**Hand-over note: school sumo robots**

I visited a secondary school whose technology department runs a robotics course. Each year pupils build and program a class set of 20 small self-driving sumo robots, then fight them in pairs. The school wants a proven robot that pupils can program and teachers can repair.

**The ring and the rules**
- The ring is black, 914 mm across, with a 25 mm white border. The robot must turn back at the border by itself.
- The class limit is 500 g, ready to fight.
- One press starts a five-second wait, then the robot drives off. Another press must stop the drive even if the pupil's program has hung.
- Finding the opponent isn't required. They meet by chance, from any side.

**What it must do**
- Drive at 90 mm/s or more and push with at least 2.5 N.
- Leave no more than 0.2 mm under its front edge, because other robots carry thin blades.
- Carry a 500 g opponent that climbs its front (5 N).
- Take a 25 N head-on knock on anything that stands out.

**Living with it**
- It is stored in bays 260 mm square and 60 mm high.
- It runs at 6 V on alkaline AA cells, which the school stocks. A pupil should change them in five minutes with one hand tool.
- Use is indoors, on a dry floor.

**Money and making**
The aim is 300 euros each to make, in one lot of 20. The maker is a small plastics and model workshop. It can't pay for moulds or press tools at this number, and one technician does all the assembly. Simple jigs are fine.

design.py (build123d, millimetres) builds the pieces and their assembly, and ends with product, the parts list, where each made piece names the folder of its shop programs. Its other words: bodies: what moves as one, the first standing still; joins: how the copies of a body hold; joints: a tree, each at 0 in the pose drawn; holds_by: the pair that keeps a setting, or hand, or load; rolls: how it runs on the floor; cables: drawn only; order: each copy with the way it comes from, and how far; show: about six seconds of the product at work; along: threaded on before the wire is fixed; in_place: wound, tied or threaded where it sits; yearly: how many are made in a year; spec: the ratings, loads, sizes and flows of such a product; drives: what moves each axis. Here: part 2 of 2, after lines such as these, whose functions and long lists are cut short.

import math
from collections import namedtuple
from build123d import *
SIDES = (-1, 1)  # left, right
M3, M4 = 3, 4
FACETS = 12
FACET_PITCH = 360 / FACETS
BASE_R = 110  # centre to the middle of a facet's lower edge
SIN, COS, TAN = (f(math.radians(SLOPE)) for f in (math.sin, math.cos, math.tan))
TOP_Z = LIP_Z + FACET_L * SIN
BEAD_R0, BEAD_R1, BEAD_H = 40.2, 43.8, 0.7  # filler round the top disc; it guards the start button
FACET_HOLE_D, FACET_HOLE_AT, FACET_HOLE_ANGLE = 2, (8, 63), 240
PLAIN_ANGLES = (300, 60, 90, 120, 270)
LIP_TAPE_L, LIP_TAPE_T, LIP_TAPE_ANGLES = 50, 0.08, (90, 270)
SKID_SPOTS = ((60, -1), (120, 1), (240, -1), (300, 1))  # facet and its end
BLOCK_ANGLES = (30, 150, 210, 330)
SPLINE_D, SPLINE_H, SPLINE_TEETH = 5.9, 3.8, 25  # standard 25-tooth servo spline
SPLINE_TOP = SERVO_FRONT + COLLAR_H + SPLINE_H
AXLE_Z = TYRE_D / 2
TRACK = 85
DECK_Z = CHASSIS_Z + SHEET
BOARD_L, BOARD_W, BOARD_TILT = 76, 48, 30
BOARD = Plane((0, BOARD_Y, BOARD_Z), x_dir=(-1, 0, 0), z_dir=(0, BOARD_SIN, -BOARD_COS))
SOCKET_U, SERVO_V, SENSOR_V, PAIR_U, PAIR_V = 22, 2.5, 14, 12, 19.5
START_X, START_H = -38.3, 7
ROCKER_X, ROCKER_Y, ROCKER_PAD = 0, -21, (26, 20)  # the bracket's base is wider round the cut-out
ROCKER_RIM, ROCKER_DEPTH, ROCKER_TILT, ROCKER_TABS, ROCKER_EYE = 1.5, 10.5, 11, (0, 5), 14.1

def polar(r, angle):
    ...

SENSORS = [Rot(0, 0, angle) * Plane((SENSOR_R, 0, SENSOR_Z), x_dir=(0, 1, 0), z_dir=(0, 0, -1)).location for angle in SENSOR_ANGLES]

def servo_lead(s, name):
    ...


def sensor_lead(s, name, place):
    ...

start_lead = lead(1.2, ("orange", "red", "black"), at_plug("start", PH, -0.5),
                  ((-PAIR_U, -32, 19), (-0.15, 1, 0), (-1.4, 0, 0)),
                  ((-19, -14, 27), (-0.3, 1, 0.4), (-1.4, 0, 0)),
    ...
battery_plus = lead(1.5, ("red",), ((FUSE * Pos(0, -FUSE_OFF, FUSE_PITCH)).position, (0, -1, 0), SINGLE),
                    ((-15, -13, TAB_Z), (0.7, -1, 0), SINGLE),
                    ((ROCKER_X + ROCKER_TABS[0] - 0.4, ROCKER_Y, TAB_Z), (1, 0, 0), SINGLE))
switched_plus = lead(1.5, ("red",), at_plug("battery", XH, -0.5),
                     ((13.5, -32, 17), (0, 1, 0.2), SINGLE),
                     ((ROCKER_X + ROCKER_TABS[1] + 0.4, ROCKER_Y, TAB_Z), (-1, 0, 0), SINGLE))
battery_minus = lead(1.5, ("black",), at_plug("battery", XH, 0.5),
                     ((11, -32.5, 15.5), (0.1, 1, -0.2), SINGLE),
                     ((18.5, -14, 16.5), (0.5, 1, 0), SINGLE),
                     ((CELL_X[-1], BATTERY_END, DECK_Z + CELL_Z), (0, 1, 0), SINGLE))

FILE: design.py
# ---------------------------------------------------------------- The product

def copies(name, *numbers):
    return [f"{name}-{k}" for k in numbers]


def put(names, way, travel):
    return {"put": names, "from": list(way), "travel": travel}


ABOVE, BELOW = (0, 0, 1), (0, 0, -1)
FACET_AT = {0: "Servo facet-2", 180: "Servo facet-1", FACET_HOLE_ANGLE: "Drilled facet-1",
            **{angle: f"{name}-{k}" for name, angles in (("Facet", PLAIN_ANGLES), ("Block facet", BLOCK_ANGLES)) for k, angle in enumerate(angles, 1)}}
RING = [FACET_AT[angle] for angle in sorted(FACET_AT)]  # round from +x
FOUR = (1, 2, 3, 4)


def outward(k):
    """Square to the k-th facet of the ring."""
    return (*polar(SIN, k * FACET_PITCH), COS)


def plug_in(names, v):
    """From its socket outward: off the pins, up behind the board, and clear of it."""
    return {"put": names, "path": [list(BOARD.z_dir * 6), list(BOARD.y_dir * (BOARD_W / 2 + 8 - v)), [0, 0, 35]]}


def wheel_screws(k):
    return copies("Wheel screw", *range(4 * k - 3, 4 * k + 1))


def drive_unit(k, s):
    inward, outside, pair = (-s, 0, 0), (s, 0, 0), (2 * k - 1, 2 * k)
    return [{"group": f"wheel {k}", "steps": [
                {"put": [f"Wheel-{k}"]}, put([f"Tyre-{k}"], inward, 15), put([f"Servo horn-{k}"], outside, 15), put(wheel_screws(k), outside, 15)]},
            {"group": f"drive {k}", "steps": [
                {"put": [f"Servo case-{k}", f"Servo output-{k}"]},
                {"put": [f"Servo bracket-{k}"], "path": [[2 * s, 0, 0], [0, 0, -30]]},  # over the case's lower end, between ear and lead
                put(copies("Ear screw", *pair), inward, 20), put([f"@wheel {k}"], inward, 15), put([f"Horn screw-{k}"], inward, 15)]}]


def made(folder, material, finish):
    return {"folder": folder, "material": material, "finish": finish}


def bought(name, material, finish, grams, **more):
    return {"bought": name, "material": material, "finish": finish, "grams": grams, **more}


def thread(male, start, end):
    return [{"male": male, "d": M3, "pitch": 0.5, "from": [0, 0, start], "to": [0, 0, end]}]


SANDED = "clear frosted"
SERVO = "hobby servo standard 40 g, turns on and on, 6 V 1 A, 0.4 N m; upper ear sawn off"
HOLDER = "battery holder 4 x AA, 62 x 58 x 15, leads, 6 V"
ROCKER_SWITCH = "rectangular rocker switch 15 x 10.5, cut-out 13.5 x 8.5, 1-pole, 3 A"
TACT_SWITCH = "push switch 6 x 6 x 7, tactile, surface mount, 1.6 N, 12 V 50 mA"
SCREW = bought("button head screw M3 x 8 with nylon locking patch, ISO 7380", "steel", "zinc steel", 0.6, threads=thread(True, 0, -8))
SHORT_SCREW = bought("flanged button head screw M3 x 6 with nylon locking patch, ISO 7380-2", "steel", "zinc steel", 0.6, threads=thread(True, 0, -6))
NUT = {"bought": "CLINCH M3"}  # the broaching type, for plastic sheet
CONTROL_SOCKETS = [*copies("Three-way socket", 1, 2), *copies("Sensor socket", 1, 2), "Two-way socket-1", "Start socket-1"]

product = {
    "name": "Faceted-cone sumo robot",
    "yearly": 20,  # one school project's lot
    "pieces": {
        "Facet": made("facet", "PC", SANDED),
        "Block facet": made("block_facet", "PC", SANDED),
        "Drilled facet": made("drilled_facet", "PC", SANDED),
        "Servo facet": made("servo_facet", "PC", SANDED),
        "Top disc": made("top_disc", "PC", SANDED),
        "Shell block": made("shell_block", "PC", SANDED),
        "Start block": made("start_block", "PC", SANDED),
        "Servo gasket": made("servo_gasket", "rubber EPDM", "light grey rubber"),
        "Chassis": made("chassis", "PC", SANDED),
        "Servo bracket": made("servo_bracket", "aluminium 6061-T6", "aluminium"),
        "Board bracket": made("board_bracket", "aluminium 5052-H32", "aluminium"),
        "Wheel": made("wheel", "ABS", "black plastic"),
        "Tyre": made("tyre", "rubber NR", "dark grey rubber"),
        "Sensor shroud": made("sensor_shroud", "PETG", "black plastic"),
        "Control board": made("control_board", "FR4", "#1f7a3c plastic"),
        "Sensor board": made("sensor_board", "FR4", "#1f7a3c plastic"),
        "Start board": made("start_board", "FR4", "white plastic"),
        "Filler bead": bought("white epoxy filler resin", "epoxy", "#e4dcd4 plastic", 1),
        "Name label": bought("self-adhesive label tape 7 mm", "PET", "white plastic", 0.02),
        "Tape patch": bought("self-adhesive paper tape 4 mm", "paper", "light grey plastic", 0.01),
        "Skid": bought("self-adhesive PTFE glide tape, etched back, 3 x 0.25, cut to 12", "PTFE", "clear frosted", 0.02),
        "Lip tape": bought("self-adhesive PTFE glide tape, etched back, 3 x 0.08, cut to 50", "PTFE", "clear frosted", 0.025),
        "Servo case": bought(SERVO, "pa6, glass-filled", "black plastic", 40.8),
        "Servo output": bought(SERVO, "brass", "brass", 1.2, threads=thread(False, SPLINE_TOP, SPLINE_TOP - SPLINE_H - 1)),
        "Servo horn": bought("round servo horn 21 mm, 25 teeth; four holes opened to 2.4", "pom", "white plastic", 1.2),
        "Edge sensor": bought("reflective infrared sensor CNY70, 5 V 20 mA", "PC", "black plastic", 0.7),
        "Three-way socket": bought("JST XH header B3B-XH-A, 3 A", "pa66", "white plastic", 0.3),
        "Two-way socket": bought("JST XH header B2B-XH-A, 3 A", "pa66", "white plastic", 0.2),
        "Three-way plug": bought("JST XH plug XHP-3 with crimp contacts, 3 A", "pa66", "white plastic", 0.3),
        "Two-way plug": bought("JST XH plug XHP-2 with crimp contacts, 3 A", "pa66", "white plastic", 0.2),
        "Sensor socket": bought("JST PH header B3B-PH-K-S, 2 A", "pa66", "white plastic", 0.15),
        "Start socket": bought("JST PH header B4B-PH-K-S, 2 A", "pa66", "white plastic", 0.2),
        "Sensor plug": bought("JST PH plug PHR-3 with crimp contacts, 2 A", "pa66", "white plastic", 0.15),
        "Start plug": bought("JST PH plug PHR-4 with crimp contacts, 2 A", "pa66", "white plastic", 0.2),
        "Fuse": bought("resettable fuse MF-R110, 30 V, holds 1.1 A, trips at 2.2 A, in shrink sleeve", "epoxy", "black plastic", 0.5),
        "Power switch": bought(ROCKER_SWITCH, "pa66", "black plastic", 1.4),
        "Power rocker": bought(ROCKER_SWITCH, "pa66", "black plastic", 0.5),
        "Start switch": bought(TACT_SWITCH, "pa6", "black plastic", 0.25),
        "Start button": bought(TACT_SWITCH, "pom", "black plastic", 0.06),
        "Battery holder": bought(HOLDER, "PP", "black plastic", 11),
        "Battery contacts": bought(HOLDER, "spring steel, nickel plated", "nickel", 2.5, flexible=True),
        "Cell": {"bought": "CELL AA", "grams": 23},
        "Cell strap": bought("hook-and-loop strap 10 x 200", "fabric", "black fabric", 1),
        "Cable tie": bought("cable tie 2.5 x 100, nylon, 80 N", "pa66", "natural white nylon", 0.15, flexible=True),
        **{f"{name} screw": SCREW for name in ("Shell", "Bracket", "Sensor")},
        **{f"{name} screw": SHORT_SCREW for name in ("Board", "Start board")},
        "Ear screw": {"bought": "ISO7380 M4x8", "finish": "zinc steel"},
        "Horn screw": bought("pan head screw M3 x 5 with nylon locking patch, ISO 7045", "steel", "zinc steel", 0.6, threads=thread(True, 0, -5)),
        "Wheel screw": {"bought": "TAPPING 2.2x6.5"},
        "Holder screw": bought("countersunk socket screw M3 x 6 with nylon locking patch, ISO 10642", "steel", "zinc steel", 0.45, threads=thread(True, -1.9, -6)),
        **{f"{name} nut": NUT for name in ("Sensor", "Holder")},
        "Standoff": {"bought": "STANDOFF M3x3"},
        "Start insert": {"bought": "INSERT M3x4"},
        "Insert": {"bought": "INSERT M3x6"},
    },
    "bodies": {
        "frame": ["Chassis-1"],
        **{name: [f"{piece}-{k}" for piece in ("Servo output", "Servo horn", "Horn screw", "Wheel", "Tyre")] + wheel_screws(k) for k, name in ((1, "left wheel"), (2, "right wheel"))},
        "start button": ["Start button-1"],
        "power rocker": ["Power rocker-1"],
    },
    "joins": [
        *[[RING[k - 1], RING[k], "glue"] for k in range(FACETS)],
        *[["Top disc-1", name, "glue"] for name in RING],
        ["Filler bead-1", "Top disc-1", "glue"], ["Name label-1", "Top disc-1", "glue"], ["Tape patch-1", "Servo case-2", "glue"],
        *[[f"Shell block-{k}", f"Block facet-{k}", "glue"] for k in FOUR], ["Start block-1", "Top disc-1", "glue"],
        *[[f"Skid-{k}", FACET_AT[angle], "glue"] for k, (angle, end) in enumerate(SKID_SPOTS, 1)],
        *[[f"Lip tape-{k}", FACET_AT[angle], "glue"] for k, angle in enumerate(LIP_TAPE_ANGLES, 1)],
        *[[f"Insert-{k}", f"Shell block-{k}", "press"] for k in FOUR],  # inserts are knurled, and melted in with a hot iron
        *[[f"Start insert-{k}", "Start block-1", "press"] for k in (1, 2)],
        *[[name, "Chassis-1", "press"] for name in copies("Sensor nut", *FOUR) + copies("Holder nut", 1, 2)],
        *[[name, "Board bracket-1", "press"] for name in copies("Standoff", *FOUR, 5, 6)],
        *[[f"Servo gasket-{k}", f"Servo facet-{k}", "glue"] for k in (1, 2)],
        *[[f"Tyre-{k}", f"Wheel-{k}", "glue"] for k in (1, 2)],
        *[[f"Edge sensor-{k}", f"Sensor board-{k}", "solder"] for k in (1, 2)],
        *[[name, "Control board-1", "solder"] for name in CONTROL_SOCKETS], ["Start socket-2", "Start board-1", "solder"],
        *[[name.replace("socket", "plug"), name, "press"] for name in CONTROL_SOCKETS + ["Start socket-2"]],  # plugs hold by their friction lock and pull out by hand
        ["Start switch-1", "Start board-1", "solder"], ["Power switch-1", "Board bracket-1", "snap"], ["Fuse-1", "Battery contacts-1", "solder"],
        *[[name, "Chassis-1", "tie"] for name in copies("Cable tie", *FOUR) + ["Cell strap-1"]],
    ],
    "joints": [
        *[{"name": name, "type": "hinge", "on": "frame", "moves": name, "at": [s * TRACK / 2, 0, AXLE_Z], "axis": [-1, 0, 0]} for s, name in zip(SIDES, ("left wheel", "right wheel"))],
        {"name": "start", "type": "slide", "on": "frame", "moves": "start button", "at": [START_X, 0, TOP_Z], "axis": [0, 0, -1], "range": [0, 0.25]},
        {"name": "power", "type": "hinge", "on": "frame", "moves": "power rocker", "at": [ROCKER_X, ROCKER_Y, DECK_Z - ROCKER_RIM / 2], "axis": [0, -1, 0],
         "range": [0, 2 * ROCKER_TILT], "holds_by": ["Power rocker-1", "Power switch-1"]},
    ],
    "drives": [{"joint": name, "by": [f"Servo case-{k}", f"Servo output-{k}"], "rated": 0.13, "peak": 0.4, "speed": 300} for k, name in ((1, "left wheel"), (2, "right wheel"))],
    "rolls": {"along": [0, 1, 0], "wheels": [["left wheel", "Tyre-1"], ["right wheel", "Tyre-2"]]},
    # Battery rail: four AA cells, 6 V; 0.4 A running, 0.8 A pushing, 2.1 A for a moment when both servos reverse.
    # The fuse sits on the holder's plus eyelet and trips at 2.2 A, under the 3 A of rocker and plugs; then the red lead, the rocker and J1.
    # 5 V rail: LP2950 on the control board, 60 mA, for the controller, the start board and both edge sensors.
    # It sags to 3.6 V when both servos reverse on tired cells; the controller, at 8 MHz, and the latch run on down to 2 V.
    # Servo rail: the battery rail through the 6 A switch Q1, which only the start board's RUN line on J6 turns on.
    # Start and stop: each press of the button on top turns a TLC555 latch on or off, and so feeds or cuts both drives, whatever the program does.
    # It is off at power-up and with its lead pulled. RB0 reads RUN and starts the five seconds. Lamps under the top show power and RUN.
    # Servos: each has its own driver; 6 V, ground and pulse from CCP1 on J2 (left) and CCP2 on J3 (right), 1 A at stall. No brakes, no encoders.
    # Edge sensors: 5 V, ground and signal to AN0 on J4 (left) and AN1 on J5 (right), 20 mA each; J8, at the board's upper edge, takes two more.
    # The servos' leads are cut to length and crimped into keyed plugs; the battery's and the sensors' leads are soldered at their far ends.
    "cables": [*servo_lead(-1, "left servo"), *servo_lead(1, "right servo"),
               *sensor_lead(-1, "left sensor", SENSORS[0]), *sensor_lead(1, "right sensor", SENSORS[1]),
               *start_lead, *battery_plus, *switched_plus, *battery_minus],
    "order": [
        *drive_unit(1, -1), *drive_unit(2, 1),
        *[{"group": f"sensor {k}", "steps": [{"put": [f"Sensor board-{k}"]}, put([f"Edge sensor-{k}"], BELOW, 10)]} for k in (1, 2)],
        {"group": "start board", "steps": [
            {"put": ["Start board-1"]}, put(["Start switch-1", "Start button-1"], ABOVE, 10), put(["Start socket-2"], BELOW, 10)]},
        {"group": "control board", "steps": [{"put": ["Control board-1"]}, put(CONTROL_SOCKETS, BOARD.z_dir, 10)]},
        {"group": "controller", "steps": [
            {"put": ["Board bracket-1"]}, put(copies("Standoff", *FOUR), BOARD.z_dir, 5), put(copies("Standoff", 5, 6), ABOVE, 5),
            put(["Power switch-1", "Power rocker-1"], BELOW, 25), put(["@control board"], -BOARD.z_dir, 20), put(copies("Board screw", *FOUR), -BOARD.z_dir, 15)]},
        *[{"group": f"block {k}", "steps": [{"put": [f"Shell block-{k}"]}, put([f"Insert-{k}"], BELOW, 10)]} for k in FOUR],
        {"group": "start block", "steps": [{"put": ["Start block-1"]}, put(copies("Start insert", 1, 2), BELOW, 10)]},
        # The disc lies on a twelve-sided cone jig and the facets are cemented round it; the rim is then lapped on a flat plate
        {"group": "shell", "steps": [
            {"put": ["Top disc-1"]}, *[put([RING[k]], outward(k), 20) for k in range(FACETS)],
            {"put": ["Filler bead-1"], "in_place": "poured"}, put(["Name label-1"], ABOVE, 5), put(copies("Servo gasket", 1, 2), ABOVE, 10),
            *[put([f"@block {k}"], -Vector(outward(angle / FACET_PITCH)), 20) for k, angle in enumerate(BLOCK_ANGLES, 1)],
            put(copies("Skid", *FOUR) + copies("Lip tape", 1, 2), BELOW, 5),
            put(["@start block"], BELOW, 10), put(["@start board"], BELOW, 15), put(copies("Start board screw", 1, 2), BELOW, 15), put(["Start plug-2"], BELOW, 10)]},
        {"group": "holder", "steps": [{"put": ["Battery holder-1", "Battery contacts-1"]}, put(["Fuse-1"], (0, -1, 0), 10)]},
        {"put": ["Chassis-1"]}, put(copies("Sensor nut", *FOUR) + copies("Holder nut", 1, 2), BELOW, 5),
        put(copies("Sensor shroud", 1, 2), ABOVE, 10), put(["@sensor 1"], ABOVE, 15), put(["@sensor 2"], ABOVE, 15), put(copies("Sensor screw", *FOUR), ABOVE, 15),
        put(["@holder"], ABOVE, 50), put(copies("Holder screw", 1, 2), ABOVE, 25),
        put(["@controller"], ABOVE, 50), put(copies("Board screw", 5, 6), BELOW, 15),
        put(["@drive 1"], ABOVE, 50), put(["@drive 2"], ABOVE, 50), put(copies("Bracket screw", *FOUR), BELOW, 15),
        plug_in(copies("Three-way plug", 1, 2), SERVO_V), plug_in(copies("Sensor plug", 1, 2), SENSOR_V), plug_in(["Two-way plug-1", "Start plug-1"], PAIR_V),
        {"put": copies("Cable tie", *FOUR), "in_place": "tied"},
        put(copies("Cell", *FOUR), ABOVE, 25), {"put": ["Cell strap-1"], "in_place": "threaded"},
        put(["@shell"], ABOVE, 60), put(copies("Shell screw", *FOUR), BELOW, 15), put(["Tape patch-1"], ABOVE, 5),
    ],
    "show": [
        {"move": {"power": 2 * ROCKER_TILT}, "seconds": 0.3},
        {"move": {"start": 0.25}, "seconds": 0.2}, {"move": {"start": 0}, "seconds": 0.4},
        {"move": {"roll": 260}, "seconds": 2.5, "steady": True},  # advance to the border
        {"move": {"roll": 185}, "seconds": 0.75, "steady": True},  # back off
        {"move": {"roll": 185}, "seconds": 0.3},
        {"move": {"roll": 350}, "seconds": 1.6, "steady": True},  # push
        {"move": {"start": 0.25}, "seconds": 0.2}, {"move": {"start": 0}, "seconds": 0.2},  # stop
    ],
    "spec": {
        "size": [2 * BASE_R, 2 * BASE_R, TOP_Z + BEAD_H],
        "grams": 470,  # an estimate from its parts; the class allows 500
        "volts": 6,
        "loads": [{"on": "Facet-3", "newtons": 5, "way": [0, 0, -1]},  # an opponent of 500 g on the front facet
                  {"on": "Servo case-2", "newtons": 25, "way": [0, -1, 0]}],  # its head-on knock against a servo
    },
}
